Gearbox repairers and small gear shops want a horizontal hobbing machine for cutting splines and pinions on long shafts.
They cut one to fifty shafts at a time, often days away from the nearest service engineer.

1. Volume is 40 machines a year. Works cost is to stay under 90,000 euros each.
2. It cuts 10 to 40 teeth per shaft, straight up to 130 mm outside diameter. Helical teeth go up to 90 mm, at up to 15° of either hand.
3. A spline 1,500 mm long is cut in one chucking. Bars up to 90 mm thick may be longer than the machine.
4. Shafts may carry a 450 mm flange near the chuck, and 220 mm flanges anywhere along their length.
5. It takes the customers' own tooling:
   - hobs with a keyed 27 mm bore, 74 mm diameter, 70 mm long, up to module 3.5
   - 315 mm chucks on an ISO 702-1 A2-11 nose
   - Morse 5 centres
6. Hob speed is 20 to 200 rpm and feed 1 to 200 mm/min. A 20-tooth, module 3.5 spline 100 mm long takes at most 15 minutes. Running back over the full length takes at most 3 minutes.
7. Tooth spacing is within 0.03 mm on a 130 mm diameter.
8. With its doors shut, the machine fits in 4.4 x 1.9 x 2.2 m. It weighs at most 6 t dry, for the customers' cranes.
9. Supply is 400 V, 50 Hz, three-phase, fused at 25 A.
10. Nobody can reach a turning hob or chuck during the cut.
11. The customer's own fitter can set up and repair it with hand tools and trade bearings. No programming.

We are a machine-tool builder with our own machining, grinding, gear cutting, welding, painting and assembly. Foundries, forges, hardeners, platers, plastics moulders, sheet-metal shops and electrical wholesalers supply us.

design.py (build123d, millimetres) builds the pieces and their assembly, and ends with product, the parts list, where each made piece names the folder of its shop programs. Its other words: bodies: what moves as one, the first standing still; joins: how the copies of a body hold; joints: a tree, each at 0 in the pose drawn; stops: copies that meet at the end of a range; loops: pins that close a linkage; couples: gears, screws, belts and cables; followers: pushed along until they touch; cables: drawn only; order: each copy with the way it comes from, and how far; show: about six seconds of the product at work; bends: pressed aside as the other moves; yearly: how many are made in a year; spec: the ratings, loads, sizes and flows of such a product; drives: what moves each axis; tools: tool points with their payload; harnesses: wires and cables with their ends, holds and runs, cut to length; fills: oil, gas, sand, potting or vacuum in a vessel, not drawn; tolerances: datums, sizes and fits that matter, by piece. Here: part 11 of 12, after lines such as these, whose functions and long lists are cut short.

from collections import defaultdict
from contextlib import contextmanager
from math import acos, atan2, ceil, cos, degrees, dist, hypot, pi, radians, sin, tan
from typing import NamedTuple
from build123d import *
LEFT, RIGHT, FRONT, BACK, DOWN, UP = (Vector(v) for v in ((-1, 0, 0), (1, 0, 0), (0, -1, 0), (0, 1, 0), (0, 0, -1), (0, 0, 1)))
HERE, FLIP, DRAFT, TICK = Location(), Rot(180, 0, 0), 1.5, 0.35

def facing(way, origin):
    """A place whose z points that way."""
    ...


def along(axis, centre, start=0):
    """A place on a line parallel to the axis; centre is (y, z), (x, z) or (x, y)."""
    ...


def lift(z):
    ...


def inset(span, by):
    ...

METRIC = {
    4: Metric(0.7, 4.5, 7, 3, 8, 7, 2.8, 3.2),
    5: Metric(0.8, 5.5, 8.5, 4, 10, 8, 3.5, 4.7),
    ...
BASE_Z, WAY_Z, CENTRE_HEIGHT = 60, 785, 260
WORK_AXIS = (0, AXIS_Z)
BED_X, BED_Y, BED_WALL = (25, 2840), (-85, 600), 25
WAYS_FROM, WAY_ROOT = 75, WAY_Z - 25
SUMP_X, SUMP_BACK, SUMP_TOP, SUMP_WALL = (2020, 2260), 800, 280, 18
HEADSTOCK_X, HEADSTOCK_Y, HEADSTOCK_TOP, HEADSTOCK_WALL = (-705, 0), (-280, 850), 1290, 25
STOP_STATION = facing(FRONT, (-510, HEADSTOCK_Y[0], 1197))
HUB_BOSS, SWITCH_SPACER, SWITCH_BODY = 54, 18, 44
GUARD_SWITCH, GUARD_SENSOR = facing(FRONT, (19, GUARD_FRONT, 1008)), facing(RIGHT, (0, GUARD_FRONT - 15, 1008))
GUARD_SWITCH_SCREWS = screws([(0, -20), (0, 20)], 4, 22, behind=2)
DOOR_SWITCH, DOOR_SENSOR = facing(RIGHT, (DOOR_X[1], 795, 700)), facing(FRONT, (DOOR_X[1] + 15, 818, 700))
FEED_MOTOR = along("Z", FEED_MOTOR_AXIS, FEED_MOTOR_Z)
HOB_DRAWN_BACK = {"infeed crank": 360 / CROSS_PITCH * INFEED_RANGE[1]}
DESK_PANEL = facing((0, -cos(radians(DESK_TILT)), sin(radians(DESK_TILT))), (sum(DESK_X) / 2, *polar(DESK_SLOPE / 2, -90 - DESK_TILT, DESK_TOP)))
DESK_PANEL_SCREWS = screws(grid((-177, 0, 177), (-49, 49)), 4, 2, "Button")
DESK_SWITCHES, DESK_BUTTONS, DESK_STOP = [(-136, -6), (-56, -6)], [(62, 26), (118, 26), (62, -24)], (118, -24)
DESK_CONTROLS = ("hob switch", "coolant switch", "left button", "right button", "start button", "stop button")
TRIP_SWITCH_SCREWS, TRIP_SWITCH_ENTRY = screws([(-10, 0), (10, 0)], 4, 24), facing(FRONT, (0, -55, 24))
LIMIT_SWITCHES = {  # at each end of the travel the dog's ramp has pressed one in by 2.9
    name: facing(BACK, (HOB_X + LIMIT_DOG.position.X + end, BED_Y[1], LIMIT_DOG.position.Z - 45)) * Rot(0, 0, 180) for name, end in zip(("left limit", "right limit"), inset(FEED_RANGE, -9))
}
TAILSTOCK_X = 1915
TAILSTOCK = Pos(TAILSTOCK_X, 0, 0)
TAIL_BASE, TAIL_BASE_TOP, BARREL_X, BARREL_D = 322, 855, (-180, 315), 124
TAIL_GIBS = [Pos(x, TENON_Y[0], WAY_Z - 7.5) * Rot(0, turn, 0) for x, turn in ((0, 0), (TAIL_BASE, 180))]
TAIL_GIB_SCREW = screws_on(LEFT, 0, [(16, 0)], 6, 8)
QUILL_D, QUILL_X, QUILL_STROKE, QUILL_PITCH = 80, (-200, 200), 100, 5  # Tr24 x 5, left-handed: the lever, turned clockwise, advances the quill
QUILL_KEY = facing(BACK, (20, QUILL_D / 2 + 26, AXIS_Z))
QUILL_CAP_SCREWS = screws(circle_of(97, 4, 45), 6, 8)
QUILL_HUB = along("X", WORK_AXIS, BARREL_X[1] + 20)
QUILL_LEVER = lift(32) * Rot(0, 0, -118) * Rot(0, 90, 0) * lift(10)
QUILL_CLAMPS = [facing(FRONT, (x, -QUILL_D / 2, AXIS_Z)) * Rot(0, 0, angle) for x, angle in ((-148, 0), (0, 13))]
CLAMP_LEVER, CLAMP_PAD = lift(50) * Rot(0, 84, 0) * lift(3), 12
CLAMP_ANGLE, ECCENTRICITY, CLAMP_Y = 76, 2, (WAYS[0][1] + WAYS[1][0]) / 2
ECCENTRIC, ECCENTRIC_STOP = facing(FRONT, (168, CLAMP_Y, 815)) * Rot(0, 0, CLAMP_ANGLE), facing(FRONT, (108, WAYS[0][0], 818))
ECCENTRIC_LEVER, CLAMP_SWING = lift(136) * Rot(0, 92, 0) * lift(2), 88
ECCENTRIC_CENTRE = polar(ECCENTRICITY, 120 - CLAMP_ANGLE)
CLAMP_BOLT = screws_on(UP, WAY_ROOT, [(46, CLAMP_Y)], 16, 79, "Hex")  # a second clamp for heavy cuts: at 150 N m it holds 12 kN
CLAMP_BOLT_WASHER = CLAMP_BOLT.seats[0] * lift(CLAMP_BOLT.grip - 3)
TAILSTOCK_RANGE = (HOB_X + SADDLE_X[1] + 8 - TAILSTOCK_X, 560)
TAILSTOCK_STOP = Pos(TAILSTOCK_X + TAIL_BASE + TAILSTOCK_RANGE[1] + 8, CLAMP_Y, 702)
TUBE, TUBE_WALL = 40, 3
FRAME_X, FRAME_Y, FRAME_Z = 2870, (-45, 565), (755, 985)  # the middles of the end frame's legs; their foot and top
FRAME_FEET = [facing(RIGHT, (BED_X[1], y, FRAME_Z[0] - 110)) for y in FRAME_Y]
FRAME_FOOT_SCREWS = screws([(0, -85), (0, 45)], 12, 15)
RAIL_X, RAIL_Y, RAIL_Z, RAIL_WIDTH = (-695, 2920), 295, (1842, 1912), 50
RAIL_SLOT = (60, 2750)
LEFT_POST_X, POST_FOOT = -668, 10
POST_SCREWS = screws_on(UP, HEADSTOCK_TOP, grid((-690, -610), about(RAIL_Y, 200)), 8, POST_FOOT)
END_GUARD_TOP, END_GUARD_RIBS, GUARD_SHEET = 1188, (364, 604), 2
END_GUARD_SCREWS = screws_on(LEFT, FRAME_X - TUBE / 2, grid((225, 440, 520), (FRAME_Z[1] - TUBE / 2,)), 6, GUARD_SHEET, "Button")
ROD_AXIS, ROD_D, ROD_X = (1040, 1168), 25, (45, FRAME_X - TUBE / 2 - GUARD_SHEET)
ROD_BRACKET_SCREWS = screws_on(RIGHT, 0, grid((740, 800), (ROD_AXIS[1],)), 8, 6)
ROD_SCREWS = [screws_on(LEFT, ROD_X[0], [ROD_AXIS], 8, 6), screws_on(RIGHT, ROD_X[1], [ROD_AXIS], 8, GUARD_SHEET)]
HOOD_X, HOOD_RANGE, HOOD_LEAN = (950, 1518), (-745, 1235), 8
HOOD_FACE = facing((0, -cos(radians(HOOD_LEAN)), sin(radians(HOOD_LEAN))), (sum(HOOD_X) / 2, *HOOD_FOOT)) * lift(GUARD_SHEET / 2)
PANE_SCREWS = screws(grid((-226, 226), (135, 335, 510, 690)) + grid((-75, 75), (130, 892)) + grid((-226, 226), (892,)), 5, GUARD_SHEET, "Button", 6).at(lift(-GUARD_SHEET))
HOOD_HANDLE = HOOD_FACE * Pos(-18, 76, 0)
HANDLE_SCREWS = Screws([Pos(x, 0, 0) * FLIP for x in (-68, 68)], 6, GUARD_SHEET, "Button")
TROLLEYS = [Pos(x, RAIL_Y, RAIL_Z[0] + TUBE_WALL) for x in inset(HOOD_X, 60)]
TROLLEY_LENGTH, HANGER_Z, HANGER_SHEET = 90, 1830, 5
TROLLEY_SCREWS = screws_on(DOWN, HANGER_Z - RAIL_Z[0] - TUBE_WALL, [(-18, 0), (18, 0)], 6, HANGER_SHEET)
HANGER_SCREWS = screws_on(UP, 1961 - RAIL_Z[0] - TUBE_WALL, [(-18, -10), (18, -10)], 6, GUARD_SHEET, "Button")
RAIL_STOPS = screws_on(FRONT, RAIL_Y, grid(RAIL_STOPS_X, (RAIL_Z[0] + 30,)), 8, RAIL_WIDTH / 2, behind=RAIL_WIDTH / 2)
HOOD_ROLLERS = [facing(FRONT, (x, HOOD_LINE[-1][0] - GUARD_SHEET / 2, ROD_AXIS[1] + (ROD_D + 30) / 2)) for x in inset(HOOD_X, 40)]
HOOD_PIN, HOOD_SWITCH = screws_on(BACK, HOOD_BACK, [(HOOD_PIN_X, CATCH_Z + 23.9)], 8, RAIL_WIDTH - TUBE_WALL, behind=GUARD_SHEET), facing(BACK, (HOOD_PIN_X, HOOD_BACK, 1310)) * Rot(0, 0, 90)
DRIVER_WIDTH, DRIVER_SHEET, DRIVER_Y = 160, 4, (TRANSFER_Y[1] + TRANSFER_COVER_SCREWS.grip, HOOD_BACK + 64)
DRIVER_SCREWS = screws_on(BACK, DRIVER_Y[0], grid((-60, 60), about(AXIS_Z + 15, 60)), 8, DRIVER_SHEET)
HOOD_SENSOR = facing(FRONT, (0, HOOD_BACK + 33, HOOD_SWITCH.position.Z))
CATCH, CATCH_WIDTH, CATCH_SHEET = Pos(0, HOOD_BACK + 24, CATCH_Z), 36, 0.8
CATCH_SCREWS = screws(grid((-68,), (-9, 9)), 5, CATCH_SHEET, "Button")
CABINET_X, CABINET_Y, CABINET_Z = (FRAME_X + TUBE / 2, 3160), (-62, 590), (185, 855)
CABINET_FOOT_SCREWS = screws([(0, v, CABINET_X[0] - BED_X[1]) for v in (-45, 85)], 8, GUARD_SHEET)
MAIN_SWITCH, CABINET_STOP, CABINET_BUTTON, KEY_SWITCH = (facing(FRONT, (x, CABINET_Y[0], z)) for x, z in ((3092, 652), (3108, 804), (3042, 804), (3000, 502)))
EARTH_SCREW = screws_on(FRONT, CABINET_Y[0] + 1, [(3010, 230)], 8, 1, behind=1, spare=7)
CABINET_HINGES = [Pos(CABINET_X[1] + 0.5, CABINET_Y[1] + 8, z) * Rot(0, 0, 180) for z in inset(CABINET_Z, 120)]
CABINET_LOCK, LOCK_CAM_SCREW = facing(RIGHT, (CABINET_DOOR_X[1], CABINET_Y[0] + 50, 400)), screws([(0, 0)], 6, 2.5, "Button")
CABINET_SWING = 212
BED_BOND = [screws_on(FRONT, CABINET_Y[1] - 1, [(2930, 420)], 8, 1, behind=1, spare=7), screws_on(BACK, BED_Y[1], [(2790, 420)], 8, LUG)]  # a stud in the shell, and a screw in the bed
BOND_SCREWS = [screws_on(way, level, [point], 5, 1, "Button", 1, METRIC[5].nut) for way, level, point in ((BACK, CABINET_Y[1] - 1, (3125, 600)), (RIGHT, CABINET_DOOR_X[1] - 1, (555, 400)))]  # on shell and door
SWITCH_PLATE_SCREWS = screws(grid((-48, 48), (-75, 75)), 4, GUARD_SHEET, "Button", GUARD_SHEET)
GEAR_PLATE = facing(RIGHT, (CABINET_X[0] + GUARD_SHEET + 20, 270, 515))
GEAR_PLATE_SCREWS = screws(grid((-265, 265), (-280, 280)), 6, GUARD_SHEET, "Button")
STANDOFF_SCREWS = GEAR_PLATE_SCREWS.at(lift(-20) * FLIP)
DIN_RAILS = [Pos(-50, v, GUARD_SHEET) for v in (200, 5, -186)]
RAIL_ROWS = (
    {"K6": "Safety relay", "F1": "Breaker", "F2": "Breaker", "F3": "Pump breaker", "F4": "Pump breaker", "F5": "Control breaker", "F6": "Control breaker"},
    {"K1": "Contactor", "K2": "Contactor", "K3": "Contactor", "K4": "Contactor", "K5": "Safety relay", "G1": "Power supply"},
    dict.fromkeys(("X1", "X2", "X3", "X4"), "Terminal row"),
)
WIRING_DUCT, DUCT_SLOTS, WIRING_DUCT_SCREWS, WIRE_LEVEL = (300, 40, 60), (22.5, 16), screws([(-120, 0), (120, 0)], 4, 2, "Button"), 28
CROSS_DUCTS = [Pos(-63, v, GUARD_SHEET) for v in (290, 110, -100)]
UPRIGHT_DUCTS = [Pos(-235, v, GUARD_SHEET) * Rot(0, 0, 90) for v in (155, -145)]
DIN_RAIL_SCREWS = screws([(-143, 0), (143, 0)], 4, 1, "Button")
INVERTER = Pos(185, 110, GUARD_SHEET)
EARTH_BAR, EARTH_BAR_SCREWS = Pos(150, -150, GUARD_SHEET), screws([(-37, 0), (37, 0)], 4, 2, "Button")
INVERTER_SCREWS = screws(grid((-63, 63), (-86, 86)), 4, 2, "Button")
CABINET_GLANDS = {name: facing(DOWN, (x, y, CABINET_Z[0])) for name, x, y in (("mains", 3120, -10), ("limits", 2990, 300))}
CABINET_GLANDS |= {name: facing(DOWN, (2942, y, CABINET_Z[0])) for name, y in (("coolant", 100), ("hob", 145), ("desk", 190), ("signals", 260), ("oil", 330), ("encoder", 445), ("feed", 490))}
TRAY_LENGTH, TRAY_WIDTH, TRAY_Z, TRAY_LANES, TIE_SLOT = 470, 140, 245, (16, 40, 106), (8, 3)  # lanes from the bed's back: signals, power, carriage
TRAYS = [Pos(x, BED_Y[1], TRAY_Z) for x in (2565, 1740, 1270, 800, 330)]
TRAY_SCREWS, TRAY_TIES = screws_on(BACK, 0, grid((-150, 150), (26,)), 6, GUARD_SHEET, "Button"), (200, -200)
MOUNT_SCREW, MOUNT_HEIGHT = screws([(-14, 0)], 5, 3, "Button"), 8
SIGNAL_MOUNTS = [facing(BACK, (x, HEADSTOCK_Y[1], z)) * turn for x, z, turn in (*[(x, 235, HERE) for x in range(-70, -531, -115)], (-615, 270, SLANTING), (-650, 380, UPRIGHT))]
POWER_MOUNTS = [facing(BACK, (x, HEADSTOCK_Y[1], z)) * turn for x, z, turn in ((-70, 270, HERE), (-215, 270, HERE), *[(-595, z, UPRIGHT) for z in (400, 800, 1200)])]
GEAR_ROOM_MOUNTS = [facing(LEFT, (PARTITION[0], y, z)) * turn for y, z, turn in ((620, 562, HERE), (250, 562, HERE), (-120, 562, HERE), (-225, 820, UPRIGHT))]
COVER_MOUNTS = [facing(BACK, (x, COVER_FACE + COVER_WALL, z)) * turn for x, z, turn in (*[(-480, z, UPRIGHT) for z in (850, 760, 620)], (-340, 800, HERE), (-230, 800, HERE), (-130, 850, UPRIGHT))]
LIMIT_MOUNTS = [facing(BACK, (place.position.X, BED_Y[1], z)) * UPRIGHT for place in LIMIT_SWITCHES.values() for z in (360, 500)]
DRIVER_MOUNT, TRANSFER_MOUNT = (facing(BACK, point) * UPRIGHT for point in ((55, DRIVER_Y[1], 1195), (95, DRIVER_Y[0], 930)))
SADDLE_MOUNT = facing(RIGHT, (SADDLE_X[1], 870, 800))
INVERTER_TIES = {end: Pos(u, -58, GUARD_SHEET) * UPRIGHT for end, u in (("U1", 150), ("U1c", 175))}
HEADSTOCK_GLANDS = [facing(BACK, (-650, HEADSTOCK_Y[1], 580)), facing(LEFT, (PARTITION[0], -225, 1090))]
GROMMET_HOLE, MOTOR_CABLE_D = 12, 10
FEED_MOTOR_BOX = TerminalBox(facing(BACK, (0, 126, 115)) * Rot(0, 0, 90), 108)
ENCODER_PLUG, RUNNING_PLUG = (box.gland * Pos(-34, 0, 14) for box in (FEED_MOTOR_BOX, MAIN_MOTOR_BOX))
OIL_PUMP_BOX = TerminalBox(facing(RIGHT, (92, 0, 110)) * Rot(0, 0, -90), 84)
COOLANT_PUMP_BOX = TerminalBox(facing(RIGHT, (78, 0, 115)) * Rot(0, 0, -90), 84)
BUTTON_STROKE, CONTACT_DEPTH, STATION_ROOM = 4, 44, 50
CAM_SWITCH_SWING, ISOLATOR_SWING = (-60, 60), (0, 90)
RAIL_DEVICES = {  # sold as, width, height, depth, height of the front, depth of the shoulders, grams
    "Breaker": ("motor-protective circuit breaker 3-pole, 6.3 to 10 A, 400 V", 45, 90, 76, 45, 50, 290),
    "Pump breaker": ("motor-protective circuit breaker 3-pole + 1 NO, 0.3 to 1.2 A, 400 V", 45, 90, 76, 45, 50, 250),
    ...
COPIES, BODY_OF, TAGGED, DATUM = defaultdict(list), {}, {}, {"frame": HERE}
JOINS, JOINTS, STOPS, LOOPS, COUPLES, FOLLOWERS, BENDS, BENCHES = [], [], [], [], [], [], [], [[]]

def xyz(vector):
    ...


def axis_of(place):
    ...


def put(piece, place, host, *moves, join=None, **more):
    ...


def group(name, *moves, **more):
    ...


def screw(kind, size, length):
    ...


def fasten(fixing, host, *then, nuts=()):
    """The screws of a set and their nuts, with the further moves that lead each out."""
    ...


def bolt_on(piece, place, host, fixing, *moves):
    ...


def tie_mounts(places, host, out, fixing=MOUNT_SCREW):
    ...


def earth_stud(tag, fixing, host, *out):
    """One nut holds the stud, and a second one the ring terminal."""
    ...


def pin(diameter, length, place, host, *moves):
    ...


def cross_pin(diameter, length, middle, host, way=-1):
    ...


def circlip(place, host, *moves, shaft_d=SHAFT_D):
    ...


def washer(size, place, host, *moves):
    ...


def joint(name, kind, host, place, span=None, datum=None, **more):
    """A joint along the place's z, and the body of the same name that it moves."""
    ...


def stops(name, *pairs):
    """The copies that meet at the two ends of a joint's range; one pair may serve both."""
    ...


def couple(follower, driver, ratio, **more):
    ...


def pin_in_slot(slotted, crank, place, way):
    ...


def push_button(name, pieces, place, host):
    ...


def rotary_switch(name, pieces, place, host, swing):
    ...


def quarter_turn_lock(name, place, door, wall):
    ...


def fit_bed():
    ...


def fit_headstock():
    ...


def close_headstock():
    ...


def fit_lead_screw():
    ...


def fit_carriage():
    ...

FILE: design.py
def close_desk():
    desk, face = "Control desk-1", DESK_PANEL * lift(DESK_PANEL_SCREWS.grip)
    points = dict(zip(DESK_CONTROLS, (*DESK_SWITCHES, *DESK_BUTTONS, DESK_STOP)))
    with group("desk panel", axis_of(DESK_PANEL) * 60):
        put("Desk panel", DESK_PANEL, desk)
        for name, point in points.items():
            if point in DESK_SWITCHES:
                rotary_switch(name, ("Cam switch", "Cam switch knob"), face * Pos(*point), desk, CAM_SWITCH_SWING)
            else:
                push_button(name, ("Button bezel", "Red button" if point == DESK_STOP else "Black button"), face * Pos(*point), desk)
            TAGGED[name] = put("Contact block", DESK_PANEL * Pos(*point), desk, -20)
    fasten(DESK_PANEL_SCREWS.at(DESK_PANEL), desk)


# ---- Tailstock
def fit_tailstock():
    joint("tailstock", "slide", "frame", along("X", (CLAMP_Y, WAY_Z), TAILSTOCK_X), TAILSTOCK_RANGE, TAILSTOCK, after={"tailstock clamp": CLAMP_SWING, **HOB_DRAWN_BACK}, holds_by=["Clamp plate-1", "Outer way-1"])
    with group("tailstock", RIGHT * 1120):
        body = put("Tailstock", HERE, "tailstock")
        for place in TAIL_GIBS:
            bolt_on("Tailstock gib", place, body, TAIL_GIB_SCREW, Plane(place).x_dir * -70)
        mouth = along("X", WORK_AXIS, QUILL_X[0])
        with group("quill", LEFT * 400):
            quill = put("Quill", mouth, joint("quill", "slide", body, mouth * FLIP, (0, QUILL_STROKE)))
            nut = put("Quill nut", along("X", WORK_AXIS, QUILL_X[1] - 50), quill, 60, join="press")
            centre = put("Centre", mouth, quill, -140, join="press")  # the taper holds by itself
        guide = put(screw("Set", 8, 20), QUILL_KEY * lift(-10), body, 50, join="glue")
        spindle = put("Quill screw", QUILL_HUB, joint("quill lever", "hinge", body, QUILL_HUB * FLIP, (0, 360 / QUILL_PITCH * QUILL_STROKE)), 400)
        stops("quill", (centre, spindle), (quill, guide))
        bolt_on("Quill cap", along("X", WORK_AXIS, BARREL_X[1]), body, QUILL_CAP_SCREWS, 50)
        put("Quill hub", QUILL_HUB, spindle, 30)
        cross_pin(6, 50, QUILL_HUB * lift(9), spindle)
        put("Quill lever", QUILL_HUB * QUILL_LEVER, "Quill hub-1", 30, join="glue")
        couple(nut, spindle, QUILL_PITCH / 360, left=True)
        for name, place, first in zip(("front quill clamp", "rear quill clamp"), QUILL_CLAMPS, ({}, {"after": {"front quill clamp": 180}})):
            put("Clamp pad", place, body, 60)
            clamp = put("Quill clamp", place, joint(name, "screw", body, place, (0, 12 * 360), pitch=METRIC[16].pitch, comes_out=True, **first), 50)
            put("Quill lever", place * CLAMP_LEVER, clamp, 20, join="glue")
        washer(16, CLAMP_BOLT_WASHER, body, UP * 5, BACK * 150)
        fasten(CLAMP_BOLT, body, RIGHT * 50, DOWN * 200)
        put("Clamp plate", CLAMP_BOLT.seats[0], body, -40)
        eye = Pos(ECCENTRIC.position.X, CLAMP_Y, (ECCENTRIC * Pos(*ECCENTRIC_CENTRE)).position.Z)
        hook = put("Clamp eye", eye, joint("clamp plate", "slide", body, eye, (-3, 0)), -80)
        put("Clamp plate", Pos(eye.position.X, CLAMP_Y, WAY_ROOT), hook, -40)
        cam = put("Clamp eccentric", ECCENTRIC, joint("tailstock clamp", "hinge", body, ECCENTRIC, (0, CLAMP_SWING), holds_by=["Clamp eccentric-1", hook]), 240)
        circlip(ECCENTRIC * lift(-98.8), cam, -20, shaft_d=20)
        lever_copy = put("Clamp lever", ECCENTRIC * ECCENTRIC_LEVER, cam, 30, join="glue")
        stops("tailstock clamp", None, (lever_copy, pin(10, 45, ECCENTRIC_STOP * lift(-20), body, 30)))
        pin_in_slot(hook, cam, ECCENTRIC * Pos(*ECCENTRIC_CENTRE), RIGHT)
    stops("tailstock", (body, "Buffer-2"), (body, pin(16, 80, TAILSTOCK_STOP, "Bed-1", 100)))


# ---- Guards and cabinet
def fit_frame():
    for place in FRAME_FEET:
        bolt_on("Frame foot", place, "frame", FRAME_FOOT_SCREWS, 30)
    legs = [put("Frame leg", Pos(FRAME_X, y, FRAME_Z[0]), f"Frame foot-{k + 1}", 50, join="weld") for k, y in enumerate(FRAME_Y)]
    beam = put("Frame beam", HERE, legs[0], UP * 30, join="weld")
    foot = bolt_on("Post foot", HERE, "frame", POST_SCREWS, UP * 30)
    bases = (Pos(LEFT_POST_X, RAIL_Y, HEADSTOCK_TOP + POST_FOOT), Pos(FRAME_X, RAIL_Y, FRAME_Z[1]))
    posts = [put(piece, base, host, 30, join="weld") for piece, base, host in zip(("Left post", "Right post"), bases, (foot, beam))]
    rail = put("Hood rail", HERE, posts[0], UP * 30, join="weld")
    JOINS.extend([[beam, legs[1], "weld"], [rail, posts[1], "weld"]])
    for post_copy, base, inward, way, x in zip(posts, bases, (0, 180), (LEFT, RIGHT), RAIL_X):
        for turn in (90, -90):
            put("Gusset", base * Rot(0, 0, turn) * Pos(TUBE / 2, 0), post_copy, 20, join="weld")
        put("Gusset", Pos(base.position.X, RAIL_Y, RAIL_Z[0]) * Rot(0, 0, inward) * Pos(TUBE / 2, 0) * FLIP, post_copy, 20, join="weld")
        put("Rail cap", facing(way, (x, RAIL_Y, sum(RAIL_Z) / 2)), rail, 20, join="weld")
    with group("end guard", LEFT * 30):
        sheet = put("End guard", HERE, "frame")
        put("End guard rim", HERE, sheet, LEFT * 20, join="weld")
        for y in END_GUARD_RIBS:
            put("End guard rib", Pos(ROD_X[1], y), sheet, LEFT * 50, join="weld")
    fasten(END_GUARD_SCREWS, "frame", LEFT * 60, UP * 250)
    put("Rod bracket", HERE, "frame", RIGHT * 20)
    fasten(ROD_BRACKET_SCREWS, "frame", RIGHT * 40, UP * 200)
    put("Guide rod", HERE, "frame", DOWN * 40)
    for fixing in ROD_SCREWS:
        fasten(fixing, "frame")


def fit_hood():
    joint("hood", "slide", "frame", facing(RIGHT, TROLLEYS[0].position), HOOD_RANGE)
    entry = RAIL_SLOT[0] + 5 + TROLLEY_LENGTH / 2
    trolleys = [put("Trolley", place, "hood", LEFT * (place.position.X - entry), DOWN * 60) for place in TROLLEYS[::-1]][::-1]
    stops("hood", *zip(trolleys, [put("Stop sleeve", seat, "frame", RAIL_WIDTH) for seat in RAIL_STOPS.seats]))
    fasten(RAIL_STOPS, "frame")
    for place in TROLLEYS:
        bolt_on("Hood hanger", place, "hood", TROLLEY_SCREWS, FRONT * 60)
    with group("hood", UP * 30):
        hood = put("Hood", HERE, "hood")
        for x, way in ((HOOD_X[0], LEFT), (HOOD_X[1] - GUARD_SHEET, RIGHT)):
            put("Hood cheek", Pos(x, 0), hood, way * 20, join="weld")
        bolt_on("Hood pane", HOOD_FACE, hood, PANE_SCREWS, -20)
        bolt_on("Hood handle", HOOD_HANDLE, hood, HANDLE_SCREWS, 20)
        for place in HOOD_ROLLERS:
            put("Roller strap", place, hood, 20, join="weld")
            put("Hood roller", place, hood, 30)
            put("Nut M12", place * FLIP, hood, 20)
        bolt_on("Guard actuator", HOOD_SWITCH, hood, GUARD_SWITCH_SCREWS, 20)
        towing_pin = [put("Stop sleeve", HOOD_PIN.seats[0] * lift(RAIL_WIDTH / 2 - TUBE_WALL), hood, 20), *fasten(HOOD_PIN, hood)]
    fasten(HANGER_SCREWS.at(*TROLLEYS), "hood")
    with group("hood driver", BACK * 180):
        driver = put("Hood driver", HERE, "feed")
        catch = bolt_on("Hood catch", CATCH, driver, CATCH_SCREWS, 20)
        TAGGED["hood sensor"] = put("Guard sensor", HOOD_SENSOR, driver, 40)
        put("Sensor nut", HOOD_SENSOR * lift(HOOD_SENSOR.position.Y - DRIVER_Y[1]) * FLIP, driver, 20)
        tie_mounts([DRIVER_MOUNT], driver, 20)
    fasten(DRIVER_SCREWS, driver)
    for place in (TRANSFER_MOUNT, SADDLE_MOUNT):
        tie_mounts([place], driver, 20)
    BENDS.extend([catch, copy] for copy in towing_pin)

def fit_cabinet():
    with group("cabinet", RIGHT * 30):
        shell = put("Cabinet shell", HERE, "frame")
        put("Cabinet floor", lift(CABINET_Z[0]), shell, -20, join="weld")
        put("Cabinet roof", lift(CABINET_Z[1] - GUARD_SHEET), shell, 20, join="weld")
        for seat in STANDOFF_SCREWS.at(GEAR_PLATE).seats:
            put("Standoff", seat * FLIP, shell, 260)
        fasten(STANDOFF_SCREWS.at(GEAR_PLATE), shell)
    out = (BACK * 15, RIGHT * 300)
    fasten(CABINET_FOOT_SCREWS.at(*FRAME_FEET), shell, *out)
    with group("mounting plate", RIGHT * 240):
        put("Mounting plate", GEAR_PLATE, shell)
        for place, row in zip(DIN_RAILS, RAIL_ROWS):
            rail, u = bolt_on("Top-hat rail", GEAR_PLATE * place, shell, DIN_RAIL_SCREWS, 20), -137
            for tag, name in ((None, "End stop"), *row.items(), (None, "End stop")):
                device = put(name, GEAR_PLATE * place * Pos(u, 0), rail, BACK * (160 - u), join=None if tag else "clamp")
                if tag:
                    TAGGED[tag] = device
                u += RAIL_DEVICES[name][1] if tag else 10
        bolt_on("Earth bar", GEAR_PLATE * EARTH_BAR, shell, EARTH_BAR_SCREWS, 130)
        for place in CROSS_DUCTS + UPRIGHT_DUCTS:
            bolt_on("Wiring duct", GEAR_PLATE * place, shell, WIRING_DUCT_SCREWS, 130)
        bolt_on("Inverter", GEAR_PLATE * INVERTER, shell, INVERTER_SCREWS, 130)
    fasten(GEAR_PLATE_SCREWS.at(GEAR_PLATE), shell, RIGHT * 240)
    put("Switch plate", MAIN_SWITCH, shell, 20)
    fasten(SWITCH_PLATE_SCREWS.at(MAIN_SWITCH), shell, nuts=out)
    rotary_switch("main switch", ("Main switch", "Main switch knob"), MAIN_SWITCH, shell, ISOLATOR_SWING)
    push_button("cabinet stop", ("Stop collar", "Stop mushroom"), CABINET_STOP, shell)
    push_button("reset button", ("Button bezel", "Black button"), CABINET_BUTTON, shell)
    put("Key switch", KEY_SWITCH, shell, 30)
    for tag, place in (("Q1", MAIN_SWITCH), ("reset", CABINET_BUTTON), ("stop", CABINET_STOP), ("key", KEY_SWITCH)):
        TAGGED[tag] = put("Isolator block" if tag == "Q1" else "Contact block", place * lift(-GUARD_SHEET), shell, -14, *out)
    earth_stud("earth", EARTH_SCREW, shell, *out)
    earth_stud("cabinet", BED_BOND[0], shell)
    fasten(BED_BOND[1], shell)
    earth_stud("shell", BOND_SCREWS[0], shell, FRONT * 15, RIGHT * 300)
    for name, place in CABINET_GLANDS.items():
        TAGGED[name + " gland"] = put("Cable gland" if name in ("mains", "hob", "desk", "signals") else "Reducing gland", place, shell, 20)
        put("Gland nut", place * lift(-GUARD_SHEET) * FLIP, shell, 12)
    for k, place in enumerate(CROSS_DUCTS + UPRIGHT_DUCTS):
        put("Duct lid", GEAR_PLATE * place, f"Wiring duct-{k + 1}", 8, BACK * 70, RIGHT * 200, join="snap")
    with group("cabinet door", BACK * 20, RIGHT * 60):
        door = put("Cabinet door", HERE, joint("cabinet door", "hinge", shell, CABINET_HINGES[0], (0, CABINET_SWING), lifts_off=True, after={"cabinet lock": 90}))
        for place in CABINET_HINGES:
            put("Weld-on hinge socket", place, door, BACK * 20, join="weld")
        put("Door seal", HERE, door, LEFT * 20, join="glue")
        earth_stud("door", BOND_SCREWS[1], door, LEFT * 40)
        quarter_turn_lock("cabinet lock", CABINET_LOCK, door, GUARD_SHEET)
    for place in CABINET_HINGES:
        put("Weld-on hinge pin", place, shell, -30, BACK * 20, join="weld")


for fit in (fit_bed, fit_headstock, fit_lead_screw, fit_carriage, close_headstock, fit_tailstock, fit_frame, fit_hood, fit_cabinet, close_desk):
    fit()


# ======================================================================================================================
# Wiring
# Supplies: 400 V 3-phase 17 A from the shop (fuse 25 A) through the main switch Q1; 24 V 5 A from G1 behind F5 and F6, its 0 V earthed at the bar.
# Main motor 4 kW 8.2 A: F1, K1, terminals X1, carriage harness; the knob of its own inverter sets the hob to 18 to 224 rpm.
# Feed motor 3 kW 6.4 A: F2, K2, inverter U1, power harness. By the encoder U1 holds feeds down to 0.25 mm/min, and it limits the thrust to 30 kN.
# Oil pump 1.1 A: F3, K3, X4, power harness. Coolant pump 0.3 A: F4, K4, X1, its own cable. Lamp 24 V: X2, carriage harness.
# The key switch feeds the safety relay K5. Both stop buttons and both guard sensors lie in its two channels, and it feeds all coils.
# The hood's sensor works the safety relay K6, which lets K1 pull in only while the hood is over the cut: X2, carriage harness.
# The desk starts and stops K1, and the trip switch drops it; two buttons jog the feed. Levers and rate dial go to the inverter.
# The levers are live only through the running contact of the main motor's inverter: X1, carriage harness. F3 and F4 drop K1 when they trip.
# A limit switch at each end of the bed bars the inverter from feeding further that way: X4, signal harness.
# The cabinet's 150 W of losses leave through its 1.5 m2 of wall, at 18 degrees above the room.
# ======================================================================================================================
HARNESSES, LEAD_IN = [], {"ferrule": 5, "ring M5": 11, "ring M8": 11, "screw": 2, "M12 4": 40}
PHASES, PHASE_COLOURS, EARTH = "UVW", ("brown", "black", "grey"), "green-yellow"
CORE_COLOURS = ("white", "brown", "green", "yellow", "grey", "pink", "blue", "red", "black", "violet", "orange")


def place_of(copy):
    piece, number = copy.rsplit("-", 1)
    return COPIES[piece][int(number) - 1]


def bent_way(points, radius):
    """The length of a way whose corners are rounded, and the middle of each bend."""
    length, middles = sum((b - a).length for a, b in zip(points, points[1:])), []
    for k, (a, corner, b) in enumerate(zip(points, points[1:], points[2:])):
        back, on = a - corner, b - corner
        half = max(pi - radians(back.get_angle(on)), 1e-3) / 2
        bend = min(radius, min(back.length / (2 if k else 1), on.length / (2 if k < len(points) - 3 else 1)) / tan(half))
        length -= 2 * bend * (tan(half) - half)
        middles.append(corner + (back.normalized() + on.normalized()) * bend * (1 / cos(half) - 1) / (2 * sin(half)))
    return length, middles


class Harness:
    """Laid before the cabinet's door and the desk's panel go on. Each end and hold is a place whose z lies along the cable."""

    def __init__(self, name):
        self.ends, self.holds, self.runs, self.wires, self.cables, self.starts = {}, {}, [], [], [], {}
        HARNESSES.append({"name": name, "after": f"Gland nut-{len(CABINET_GLANDS)}", "ends": self.ends, "holds": self.holds, "runs": self.runs, "wires": self.wires, "cables": self.cables})

    def end(self, name, by, place, on=None, pins=(), pitch=0, **more):
        """The pins stand in a row along the place's x."""
        self.starts[name] = (place * lift(LEAD_IN.get(by, 0))).position
        self.ends[name] = {"by": by, "at": xyz(place.position), "along" if by == "strip" else "out": xyz(axis_of(place)), **more}
        if on:
            self.ends[name]["on"] = on
        if pins:
            self.ends[name]["pins"] = {str(pin): xyz((place * Pos((k - (len(pins) - 1) / 2) * pitch, 0, 0)).position) for k, pin in enumerate(pins)}
        return name

    def hold(self, name, place, **more):
        self.starts[name], self.holds[name] = place.position, {"at": xyz(place.position), "along": xyz(axis_of(place)), **more}
        return name

    def fork(self, way, point):
        return self.hold(f"fork {len(self.holds) + 1}", facing(way, point))

    def gland(self, copy):
        return self.hold(f"gland {len(self.holds) + 1}", place_of(copy) * lift(15), by=copy)

    def tie(self, copy, way, point):
        return self.hold(f"tie {len(self.holds) + 1}", facing(way, point), tie=copy)

    def on_mount(self, place, diameter):
        number = [(one.position - place.position).length < 1 for one in COPIES["Tie mount"]].index(True) + 1
        return self.tie(f"Tie mount-{number}", Plane(place).x_dir, (place * lift(MOUNT_HEIGHT + diameter / 2)).position)

    def in_trays(self, lane, diameter, end):
        """The ties as far as that x, with the way over the sump."""
        y, z = BED_Y[1] + TRAY_LANES[lane], TRAY_Z + diameter / 2
        ties = [self.tie(f"Cable tray-{k + 1}", LEFT, (tray.position.X + x, y, z)) for k, tray in enumerate(TRAYS) for x in TRAY_TIES if tray.position.X + x >= end]
        over = [(x, BED_Y[1] + 12 + 21 * lane, SUMP_TOP + 30) for x in inset(SUMP_X, -20)[::-1]]
        return [*ties[:2], *over, *ties[2:]]

    def motor(self, copy, box):
        """The gland and the terminals of a motor."""
        place = place_of(copy)
        gland = self.hold(f"gland {len(self.holds) + 1}", place * box.gland * lift(11), by=copy)
        return gland, self.end(copy[:-2].lower(), "ferrule", place * box.terminals, copy, (*PHASES, "PE"), 10)

    def run(self, *way, bend=60, slack=0, **more):
        """Names of ends and holds, with the corners of the way between them."""
        via, corners = [way[0]], []
        for stop in way[1:]:
            if isinstance(stop, str):
                length, middles = bent_way([self.starts[via[-1]], *corners, self.starts[stop]], bend)
                via, corners = via + [ceil(length + slack), *[[round(v) for v in middle] for middle in middles], stop], []
            else:
                corners.append(Vector(stop))
        self.runs.append({"via": via, **more})

    def net(self, name, size, amps, *pins):
        """Wires from each pin to the next."""
        self.wires += [[name, a, b, size, amps] for a, b in zip(pins, pins[1:])]

    def cable(self, kind, start, end, nets, amps, colours=CORE_COLOURS, **more):
        pins = [nets if one["by"] == "strip" else one.get("pins", "1234") for one in (self.ends[start], self.ends[end])]
        cores = [[net, a, b, colour, 0 if net == "PE" else amps] for net, a, b, colour in zip(nets, *pins, colours)]
        self.cables.append({"kind": kind, "from": start, "to": end, **({"cores": cores} if cores else {}), **more})

    def motor_cable(self, kind, start, end, load, amps):
        self.cable(kind, start, end, [f"{load} {phase}" for phase in PHASES] + ["PE"], amps, (*PHASE_COLOURS, EARTH), d=MOTOR_CABLE_D)


DEVICE_PINS = {  # above and below
    "Breaker": ("1 3 5", "2 4 6"),
    "Pump breaker": ("1 3 5 13", "2 4 6 14"),
    "Control breaker": ("1", "2"),
    "Contactor": ("1 3 5 13 A1", "2 4 6 14 A2"),
    "Safety relay": ("A1 S11 S21 S33 13", "A2 S12 S22 S34 14"),
    "Power supply": ("L1 L2 PE", "P M"),
    "Terminal row": 2 * ("1 2 3 4 5 6 7 8 9 10 11 12",),
}
HOB_AMPS, FEED_AMPS, OIL_AMPS, COOLANT_AMPS, LAMP_AMPS, SUPPLY_AMPS = 8.2, 6.4, 1.1, 0.3, 0.8, 16.4
CONTROL_WIRE, FINE_WIRE = "0.75 mm2 blue", "0.5 mm2 blue"


def on_plate(u, v, height=WIRE_LEVEL):
    return (GEAR_PLATE * Pos(u, v, GUARD_SHEET + height)).position


def upright_row(way, point):
    """A row of terminals in the cabinet, from the front to the rear."""
    return Location(Plane(point, BACK, way))


def device_end(harness, tag, way, first=1, count=None):
    """The terminals above or below a device on the rails, or so many of them from the first."""
    piece = TAGGED[tag].rsplit("-", 1)[0]
    (width, height), every = RAIL_DEVICES[piece][1:3], DEVICE_PINS[piece][way == DOWN].split()
    pins, pitch = every[first - 1 :][:count], width / len(every)
    middle = place_of(TAGGED[tag]) * Pos((first - 1 + len(pins) / 2) * pitch, way.Z * height / 2, min(RAIL_DEVICES[piece][5] - 5, 65))
    return harness.end(tag + ("a" if way == UP else "b") + (str(first) if count else ""), "ferrule", upright_row(way, middle.position), TAGGED[tag], pins, pitch)


def inverter_end(harness, name, u, height, pins, pitch):
    return harness.end(name, "ferrule", upright_row(DOWN, on_plate(INVERTER.position.X + u, INVERTER.position.Y - 80, height)), "Inverter-1", pins, pitch)


def contact_end(harness, tag, count=2):
    return harness.end(tag.split()[0], "ferrule", place_of(TAGGED[tag]) * lift(-CONTACT_DEPTH) * FLIP, TAGGED[tag], range(1, count + 1), 8)


def switch_end(harness, tag):
    return harness.end(tag.split()[0], "screw", place_of(TAGGED[tag]) * TRIP_SWITCH_ENTRY, TAGGED[tag], "12", 2.4)


def stud_end(harness, tag, way, fixing):
    nut = place_of(TAGGED[tag])
    return harness.end(tag, f"ring M{fixing.size}", facing(way, (nut * lift(METRIC[fixing.size].nut)).position), TAGGED[tag], row=xyz(axis_of(nut)))


def cabinet_gland(harness, name):
    return harness.gland(TAGGED[name + " gland"])


def out_of_cabinet(name, lane):
    """From a gland in the cabinet's floor to a lane of the first tray."""
    (x, y, _), z, rear = CABINET_GLANDS[name].position, 85 - 22 * lane, BED_Y[1] + TRAY_LANES[lane]
    return [(x, y, z), (x - 30, rear, z), (x - 30, rear, TRAY_Z + 8)]


def wire_cabinet():
    loom = Harness("Cabinet")
    branches = (["K6a", "F1a", "F2a", "F3a", "F4a", "F5a F6a"], ["K6b K1a", "F1b K2a", "F2b K3a", "F3b K4a", "F4b K5a", "F5b G1a F6b"], ["K1b X1a", "K2b X2a", "K3b", "K4b X3a", "K5b", "G1b X4a", "U1 U1c bar"])
    for tag in (tag for row in RAIL_ROWS for tag in row):
        for way in (UP,) if tag.startswith("X") else (UP, DOWN):
            device_end(loom, tag, way)
    inverter_end(loom, "U1", -35, WIRE_LEVEL, ("L1", "L2", "L3", "PE"), 10)
    inverter_end(loom, "U1c", -10, 70, ("COM", "DI1", "DI2", "DI3", "DI4", "DI5", "DI6", "DI7", "10V", "AI", "GND"), 5)
    loom.end("bar", "ferrule", upright_row(UP, (GEAR_PLATE * EARTH_BAR * Pos(0, 5, 14)).position), "Earth bar-1", "12345678", 7.5)
    spine_u = UPRIGHT_DUCTS[0].position.X
    top, upper, key, lower = (loom.fork(DOWN, on_plate(spine_u, v)) for v in (250, 140, 20, -55))
    loom.run(top, upper, key, **{"in": "Wiring duct-4"})
    loom.run(key, lower, **{"in": "Wiring duct-5"})
    for k, (last, duct, row) in enumerate(zip((top, upper, lower), CROSS_DUCTS, branches)):
        x, _, z = corner = on_plate(spine_u, duct.position.Y)
        corners, middle = [corner], (GEAR_PLATE * duct).position.Y
        for ends in map(str.split, row):
            fork = loom.fork(BACK, (x, min(middle + 155, *[loom.starts[end].Y for end in ends]) - 22, z))
            loom.run(last, *corners, fork, bend=25, **{"in": f"Wiring duct-{k + 1}"})
            for end in ends:
                start = loom.starts[end]
                slot = middle + DUCT_SLOTS[0] * round((start.Y - middle) / DUCT_SLOTS[0])
                if end in INVERTER_TIES:
                    tie = loom.tie("Mounting plate-1", UP, (GEAR_PLATE * INVERTER_TIES[end] * lift(6)).position)
                    loom.run(fork, (*tuple(loom.starts[tie])[:2], z), tie, loom.starts[tie] + UP * 22, start + DOWN * 22, end, bend=35, cover="spiral")
                else:
                    loom.run(fork, (start.X, slot, z), end, bend=18)
            last, corners = fork, []
    isolator = loom.end("Q1", "ferrule", facing(UP, MAIN_SWITCH.position + Vector(0, 50, 33)), "Isolator block-1", "246", 16)
    reset, stop, lock = contact_end(loom, "reset"), contact_end(loom, "stop", 4), contact_end(loom, "key")
    stud = stud_end(loom, "earth", UP, EARTH_SCREW)
    x, y, z = on_plate(spine_u, 322)
    first, second = loom.fork(RIGHT, (x + 70, y, z)), loom.fork(RIGHT, (x + 115, y, z))
    loom.run(top, (x, y, z), first, second, bend=35)
    for fork, end in ((first, reset), (second, stop)):
        loom.run(fork, (loom.starts[end].X, y, z), loom.starts[end] + BACK * 22, end, bend=25)
    loom.run(second, (loom.starts[isolator].X, y, z), loom.starts[isolator] + UP * 40, isolator, bend=30)
    slots = [on_plate(spine_u, UPRIGHT_DUCTS[1].position.Y + k * DUCT_SLOTS[0]) for k in (6, 0)]
    loom.run(key, slots[0], slots[0] + FRONT * 34, loom.starts[lock] + BACK * 18, lock, bend=20)
    loom.run(lower, slots[1], slots[1] + FRONT * 50, loom.starts[stud] + UP * 50, stud, bend=20)

    for k, line in enumerate(("L1", "L2", "L3")):
        above, below = 2 * k + 1, 2 * k + 2
        loom.net(line, "4 mm2 black", SUPPLY_AMPS, f"Q1.{below}", f"F1a.{above}")
        loom.net(line, "2.5 mm2 black", SUPPLY_AMPS - HOB_AMPS, *[f"F{n}a.{above}" for n in (1, 2, 3, 4)], *[f"F{k + 5}a.1"] * (k < 2))
        for n, (load, size, amps, last) in enumerate((("hob", 2.5, HOB_AMPS, f"X1a.{k + 9}"), ("inverter", 1.5, FEED_AMPS, f"U1.{line}"), ("oil", 1.5, OIL_AMPS, f"X4a.{k + 9}"), ("coolant", 1.5, COOLANT_AMPS, f"X1a.{k + 3}")), 1):
            loom.net(f"F{n} {line}", f"{size} mm2 black", amps, f"F{n}b.{below}", f"K{n}a.{above}")
            loom.net(f"{load} {PHASES[k]}", f"{size} mm2 black", amps, f"K{n}b.{below}", last)
    for n, line in ((5, "L1"), (6, "L2")):
        loom.net(f"F{n} {line}", "1.5 mm2 black", 0.4, f"F{n}b.2", f"G1a.{line}")
    for k, (size, pin) in enumerate(((4, "X1a.1"), (4, "earth.1"), (2.5, "X1a.12"), (1.5, "X1a.6"), (1.5, "X4a.12"), (1.5, "U1.PE"), (1.5, "G1a.PE")), 1):
        loom.net("PE", f"{size} mm2 {EARTH}", 0, f"bar.{k}", pin)
    loom.net("0V>PE", f"0.75 mm2 {EARTH}", 0, "U1c.COM", "bar.8")
    for name, amps, pins in (
        ("+24V", 2, "X4a.7 X2a.1 X4a.5 G1b.P key.1"), ("0V", 2, "U1c.COM X2a.2 G1b.M K5b.A2 K4b.A2 K3b.A2 K2b.A2 K1b.A2 K6b.A2"), ("ON", 1, "K6a.A1 K5a.A1 key.2 K5a.13"),
        ("SA1", 0.1, "K5a.S11 stop.1"), ("SA2", 0.1, "stop.2 X4a.1"), ("SA3", 0.1, "X4a.2 X3a.1"), ("SA5", 0.1, "X3a.2 K5b.S12"),
        ("SB1", 0.1, "K5a.S21 stop.3"), ("SB2", 0.1, "stop.4 X4a.3"), ("SB3", 0.1, "X4a.4 X3a.3"), ("SB5", 0.1, "X3a.4 K5b.S22"),
        ("RESET1", 0.1, "K5a.S33 reset.1"), ("RESET2", 0.1, "reset.2 K5b.S34"), ("SAFE", 1, "X2a.3 K5b.14 K3a.A1 K2a.A1"),
        ("HOOD A1", 0.1, "K6a.S11 X2a.9"), ("HOOD A2", 0.1, "X2a.10 K6b.S12"), ("HOOD B1", 0.1, "K6a.S21 X2a.11"), ("HOOD B2", 0.1, "X2a.12 K6b.S22"), ("HOOD RESET", 0.1, "K6a.S33 K6b.S34"),
        ("READY", 0.5, "X2a.4 K1a.13"), ("RUN", 0.5, "X1a.7 X2a.5 K1b.14 K6a.13"), ("TURNING", 0.1, "X1a.8 X3a.5"), ("COOL", 0.2, "X2a.6 K4a.A1"),
        ("HOOD OK", 0.2, "K6b.14 F3a.13"), ("OIL OK", 0.2, "F3b.14 F4a.13"), ("COIL", 0.2, "F4b.14 K1a.A1"),
        ("LEFT", 0.01, "X2a.7 U1c.DI4"), ("RIGHT", 0.01, "X2a.8 U1c.DI5"), ("LEFT LIMIT", 0.01, "X4a.6 U1c.DI6"), ("RIGHT LIMIT", 0.01, "X4a.8 U1c.DI7"),
        ("FWD", 0.01, "X3a.6 U1c.DI1"), ("REV", 0.01, "X3a.7 U1c.DI2"), ("FAST", 0.01, "X3a.8 U1c.DI3"), ("+10V", 0.01, "X3a.9 U1c.10V"), ("RATE", 0.01, "X3a.10 U1c.AI"), ("AGND", 0.01, "X3a.11 U1c.GND"),
    ):
        loom.net(name, CONTROL_WIRE if amps > 0.1 else FINE_WIRE, amps, *pins.split())


def wire_mains():
    mains, (x, y, z) = Harness("Mains"), CABINET_GLANDS["mains"].position
    shop, jacket = mains.end("shop", "open", facing(LEFT, (3500, 150, 7))), mains.end("jacket", "strip", facing(UP, (x, y, z + 40)))
    isolator, earth = mains.end("Q1", "ferrule", facing(DOWN, MAIN_SWITCH.position + Vector(0, 50, -33)), "Isolator block-1", "135", 16), device_end(mains, "X1", DOWN, 1, 1)
    mains.run(shop, (3250, 150, 7), (x, y, 7), cabinet_gland(mains, "mains"), jacket, bend=110)
    mains.run(jacket, (x, y, z + 200), mains.starts[isolator] + DOWN * 100, isolator)
    mains.run(jacket, (x, y, z + 110), mains.starts[earth] + DOWN * 50, earth, bend=35, slack=130)
    mains.cable("4x4 rubber cable H07RN-F", shop, jacket, ("mains L1", "mains L2", "mains L3", "PE"), SUPPLY_AMPS, (*PHASE_COLOURS, EARTH), d=14)
    for k, colour in enumerate(PHASE_COLOURS):
        mains.net(f"mains L{k + 1}", f"4 mm2 {colour}", SUPPLY_AMPS, f"jacket.mains L{k + 1}", f"Q1.{2 * k + 1}")
    mains.net("PE", f"4 mm2 {EARTH}", 0, "jacket.PE", earth + ".1")


def wire_door():
    bond = Harness("Door bond")
    shell, door = (stud_end(bond, *words) for words in zip(("shell", "door"), (DOWN, UP), BOND_SCREWS))
    bond.run(shell, (bond.starts[shell] + bond.starts[door]) / 2 + Vector(-50, -70, 0), door)
    bond.net("PE", f"2.5 mm2 flex {EARTH}", 0, "shell.1", "door.1")


def wire_bed():
    bond = Harness("Bed bond")
    shell, bed = stud_end(bond, "cabinet", LEFT, BED_BOND[0]), bond.end("bed", "ring M8", facing(RIGHT, BED_BOND[1].seats[0].position), "Bed-1", row=xyz(BACK))
    bond.run(shell, (bond.starts[shell] + bond.starts[bed]) / 2 + Vector(0, 10, -12), bed)
    bond.net("PE", f"6 mm2 flex {EARTH}", 0, "cabinet.1", "bed.1")


def wire_coolant_pump():
    pump, (x, y, z) = Harness("Coolant pump"), CABINET_GLANDS["coolant"].position
    start, (gland, motor) = device_end(pump, "X1", DOWN, 3, 4), pump.motor("Coolant pump-1", COOLANT_PUMP_BOX)
    behind = pump.starts[gland] + BACK * 110
    pump.run(start, pump.starts[start] + DOWN * 45, (x, y, z + 50), cabinet_gland(pump, "coolant"), (x, y, 100), (x + 90, y + 30, 6), (x + 90, behind.Y, 6), (behind.X + 100, behind.Y, 6), behind, gland, motor, bend=100)
    pump.motor_cable("4x1.5 rubber cable H07RN-F", start, motor, "coolant", COOLANT_AMPS)


def wire_headstock_motors():
    power = Harness("Headstock power")
    inverter, terminals = inverter_end(power, "U1", 35, WIRE_LEVEL, (*PHASES, "PE"), 10), device_end(power, "X4", DOWN, 9, 4)
    feed, oil = power.motor("Feed motor-1", FEED_MOTOR_BOX), power.motor("Oil pump-1", OIL_PUMP_BOX)
    (x, y, z), *way = out_of_cabinet("feed", 1)
    join = power.fork(BACK, (x, y + 70, z))
    power.run(inverter, cabinet_gland(power, "feed"), (x, y, z), join)
    power.run(terminals, cabinet_gland(power, "oil"), out_of_cabinet("oil", 1)[0], join)
    counter, encoder = inverter_end(power, "U1e", -10, 110, ("24V", "A", "B", "0V"), 5), power.end("encoder", "M12 4", FEED_MOTOR * ENCODER_PLUG, "Feed motor-1")
    gland = cabinet_gland(power, "encoder")
    power.run(counter, power.starts[counter] + DOWN * 80, power.starts[gland] + UP * 80, gland, out_of_cabinet("encoder", 1)[0], join)
    ties = [power.on_mount(place, MOTOR_CABLE_D * (2.1 if k < 2 else 1.8)) for k, place in enumerate(POWER_MOUNTS)]
    _, rear, level = power.starts[ties[0]]
    fork, lane = power.fork(LEFT, power.starts[ties[1]] + LEFT * 50), BED_Y[1] + TRAY_LANES[1]
    power.run(join, *way, *power.in_trays(1, 2 * MOTOR_CABLE_D, 0), (50, lane, TRAY_Z + MOTOR_CABLE_D), (50, rear, level), *ties[:2], fork)
    power.run(fork, power.starts[fork] + LEFT * 60, power.starts[oil[0]] + DOWN * 80, *oil)
    power.run(fork, (power.starts[ties[2]].X, rear, level), *ties[2:], bend=90)
    for ends in (feed, [encoder]):
        power.run(ties[-1], power.starts[ties[-1]] + UP * 50, power.starts[ends[0]] + LEFT * 70, *ends, bend=90)
    power.cable("4x0.75 screened steel-braided cable", counter, encoder, ("encoder 24V", "track A", "track B", "encoder 0V"), 0.1, d=9.6)
    power.motor_cable("4x1.5 screened cable", inverter, feed[1], "feed", FEED_AMPS)
    power.motor_cable("4x1.5 rubber cable H07RN-F", terminals, oil[1], "oil", OIL_AMPS)


def wire_headstock_controls():
    signals, sleeved = Harness("Headstock signals"), {"cover": "sleeve", "bend": 30}
    controls, door = device_end(signals, "X3", DOWN, 1, 11), device_end(signals, "X4", DOWN, 1, 4)
    gland = cabinet_gland(signals, "signals")
    for end in (controls, door):
        signals.run(end, signals.starts[end] + DOWN * 45, signals.starts[gland] + UP * 65, gland)
    ties = [signals.on_mount(place, 13) for place in SIGNAL_MOUNTS]
    (_, rear, level), lane = signals.starts[ties[0]], BED_Y[1] + TRAY_LANES[0]
    (corner, *way), trays = out_of_cabinet("signals", 0), signals.in_trays(0, 13, 0)
    under, limits = signals.fork(BACK, Vector(corner) + BACK * 180), cabinet_gland(signals, "limits")
    signals.run(limits, out_of_cabinet("limits", 0)[0], signals.starts[under] + FRONT * 40, under)
    for first, name, mounts, branch in zip((5, 7), LIMIT_SWITCHES, (LIMIT_MOUNTS[:2], LIMIT_MOUNTS[2:]), (trays[-3], trays[0])):
        terminals, switch = device_end(signals, "X4", DOWN, first, 2), switch_end(signals, name)
        signals.run(terminals, signals.starts[terminals] + DOWN * 30, signals.starts[limits] + UP * 55, limits)
        signals.run(branch, (mounts[0].position.X, lane, TRAY_Z + 25), *[signals.on_mount(mount, 5) for mount in mounts], switch, bend=40, slack=2)
        signals.cable("2x0.5 cable", terminals, switch, ("+24V", name.upper()), 0.01, ("brown", "blue"))
    signals.run(gland, corner, under, *way, trays[0], cover="ties")
    signals.run(*trays, (60, lane, TRAY_Z + 7), (25, lane + 90, level), (55, rear, level), *ties[:-2])
    signals.run(*ties[-3:], slack=2)
    sensor = signals.end("door sensor", "M12 4", DOOR_SENSOR * lift(-40) * FLIP, "Guard sensor-2", fitted_in_place=True)
    signals.run(ties[-1], signals.starts[ties[-1]] + UP * 60, signals.starts[sensor] + BACK * 60, sensor, bend=40)
    outer, inner = signals.gland("Reducing gland-1"), signals.gland("Reducing gland-2")
    ties = ties[-1:] + [signals.on_mount(place, 9.2) for place in GEAR_ROOM_MOUNTS]
    jacket = signals.end("jacket", "strip", HEADSTOCK_GLANDS[1] * lift(-45) * FLIP)
    signals.run(
        ties[0], signals.starts[ties[0]] + UP * 40, signals.starts[outer] + Vector(0, 80, -80), signals.starts[outer] + BACK * 80, outer,
        signals.starts[outer] + FRONT * 90, signals.starts[ties[1]] + BACK * 50, *ties[1:4], (*tuple(signals.starts[ties[4]])[:2], signals.starts[ties[3]].Z), ties[4],
        signals.starts[ties[4]] + UP * 50, signals.starts[inner] + Vector(-78, 0, -110), signals.starts[inner] + LEFT * 78, inner, jacket,
    )
    station = signals.end("stop", "ferrule", STOP_STATION * lift(STATION_ROOM) * FLIP, "Stop station-1", "1234", 6)
    guard = signals.end("guard", "M12 4", GUARD_SENSOR * lift(-40) * FLIP, "Guard sensor-1", fitted_in_place=True)
    cycle, rate, feed, dial = (
        signals.end(name, "ferrule", upright_row(way, (place_of(copy) * lift(SWITCH_SPACER + 28)).position + way * 16), copy, "123", 6)
        for name, copy, way in (("cycle", "Lever switch-1", UP), ("rate", "Lever switch-2", UP), ("feed", "Lever switch-3", UP), ("dial", "Potentiometer-1", DOWN))
    )
    first, lower, low, across, further, last = (signals.on_mount(place, diameter) for place, diameter in zip(COVER_MOUNTS, (9, 5, 5, 9, 9, 9)))
    at = signals.starts
    signals.run(jacket, at[jacket] + RIGHT * 35, at[station] + Vector(0, 125, -45), at[station] + BACK * 115, station, **sleeved)
    left, middle, right, high = signals.fork(DOWN, at[first] + DOWN * 15), signals.fork(RIGHT, at[across] + LEFT * 70), signals.fork(UP, at[last] + UP * 15), signals.fork(UP, (-120, -235, 975))
    signals.run(jacket, at[jacket] + RIGHT * 70, (at[first].X, at[jacket].Y, 1020), at[first] + UP * 50, first, left, (at[first].X, at[first].Y, at[across].Z), middle, across, further, (at[right].X, at[across].Y, at[across].Z), last, right, at[right] + UP * 40, at[high] + DOWN * 40, high, **sleeved)
    signals.run(left, lower, low, at[low] + DOWN * 30, at[rate] + UP * 35, rate, **sleeved)
    signals.run(middle, at[middle] + RIGHT * 25, at[cycle] + UP * 45, cycle, **sleeved)
    signals.run(right, at[right] + UP * 35, at[feed] + UP * 60, feed, **sleeved)
    signals.run(high, (at[high].X, at[guard].Y, at[guard].Z), guard, **sleeved)
    signals.run(high, dial, **sleeved)
    nets = ("SA3", "SA5", "SB3", "SB5", "TURNING", "FWD", "REV", "FAST", "+10V", "RATE", "AGND")
    signals.cable("11x0.5 screened oil-resistant cable", controls, jacket, nets, 0.1)
    signals.cable("4x0.34 cable", door, sensor, ("SA2", "SA3", "SB2", "SB3"), 0.1)
    for name, colour, pins in zip(nets, CORE_COLOURS, ("stop.1", "guard.2", "stop.3", "guard.4", "cycle.1 rate.1", "feed.2", "feed.3", "rate.2", "dial.1", "dial.2", "dial.3")):
        signals.net(name, f"0.5 mm2 {colour}", 0.1, "jacket." + name, *pins.split())
    for name, pins in (("SA4", "stop.2 guard.1"), ("SB4", "stop.4 guard.3"), ("AUTO", "cycle.2 feed.1")):
        signals.net(name, FINE_WIRE, 0.1, *pins.split())
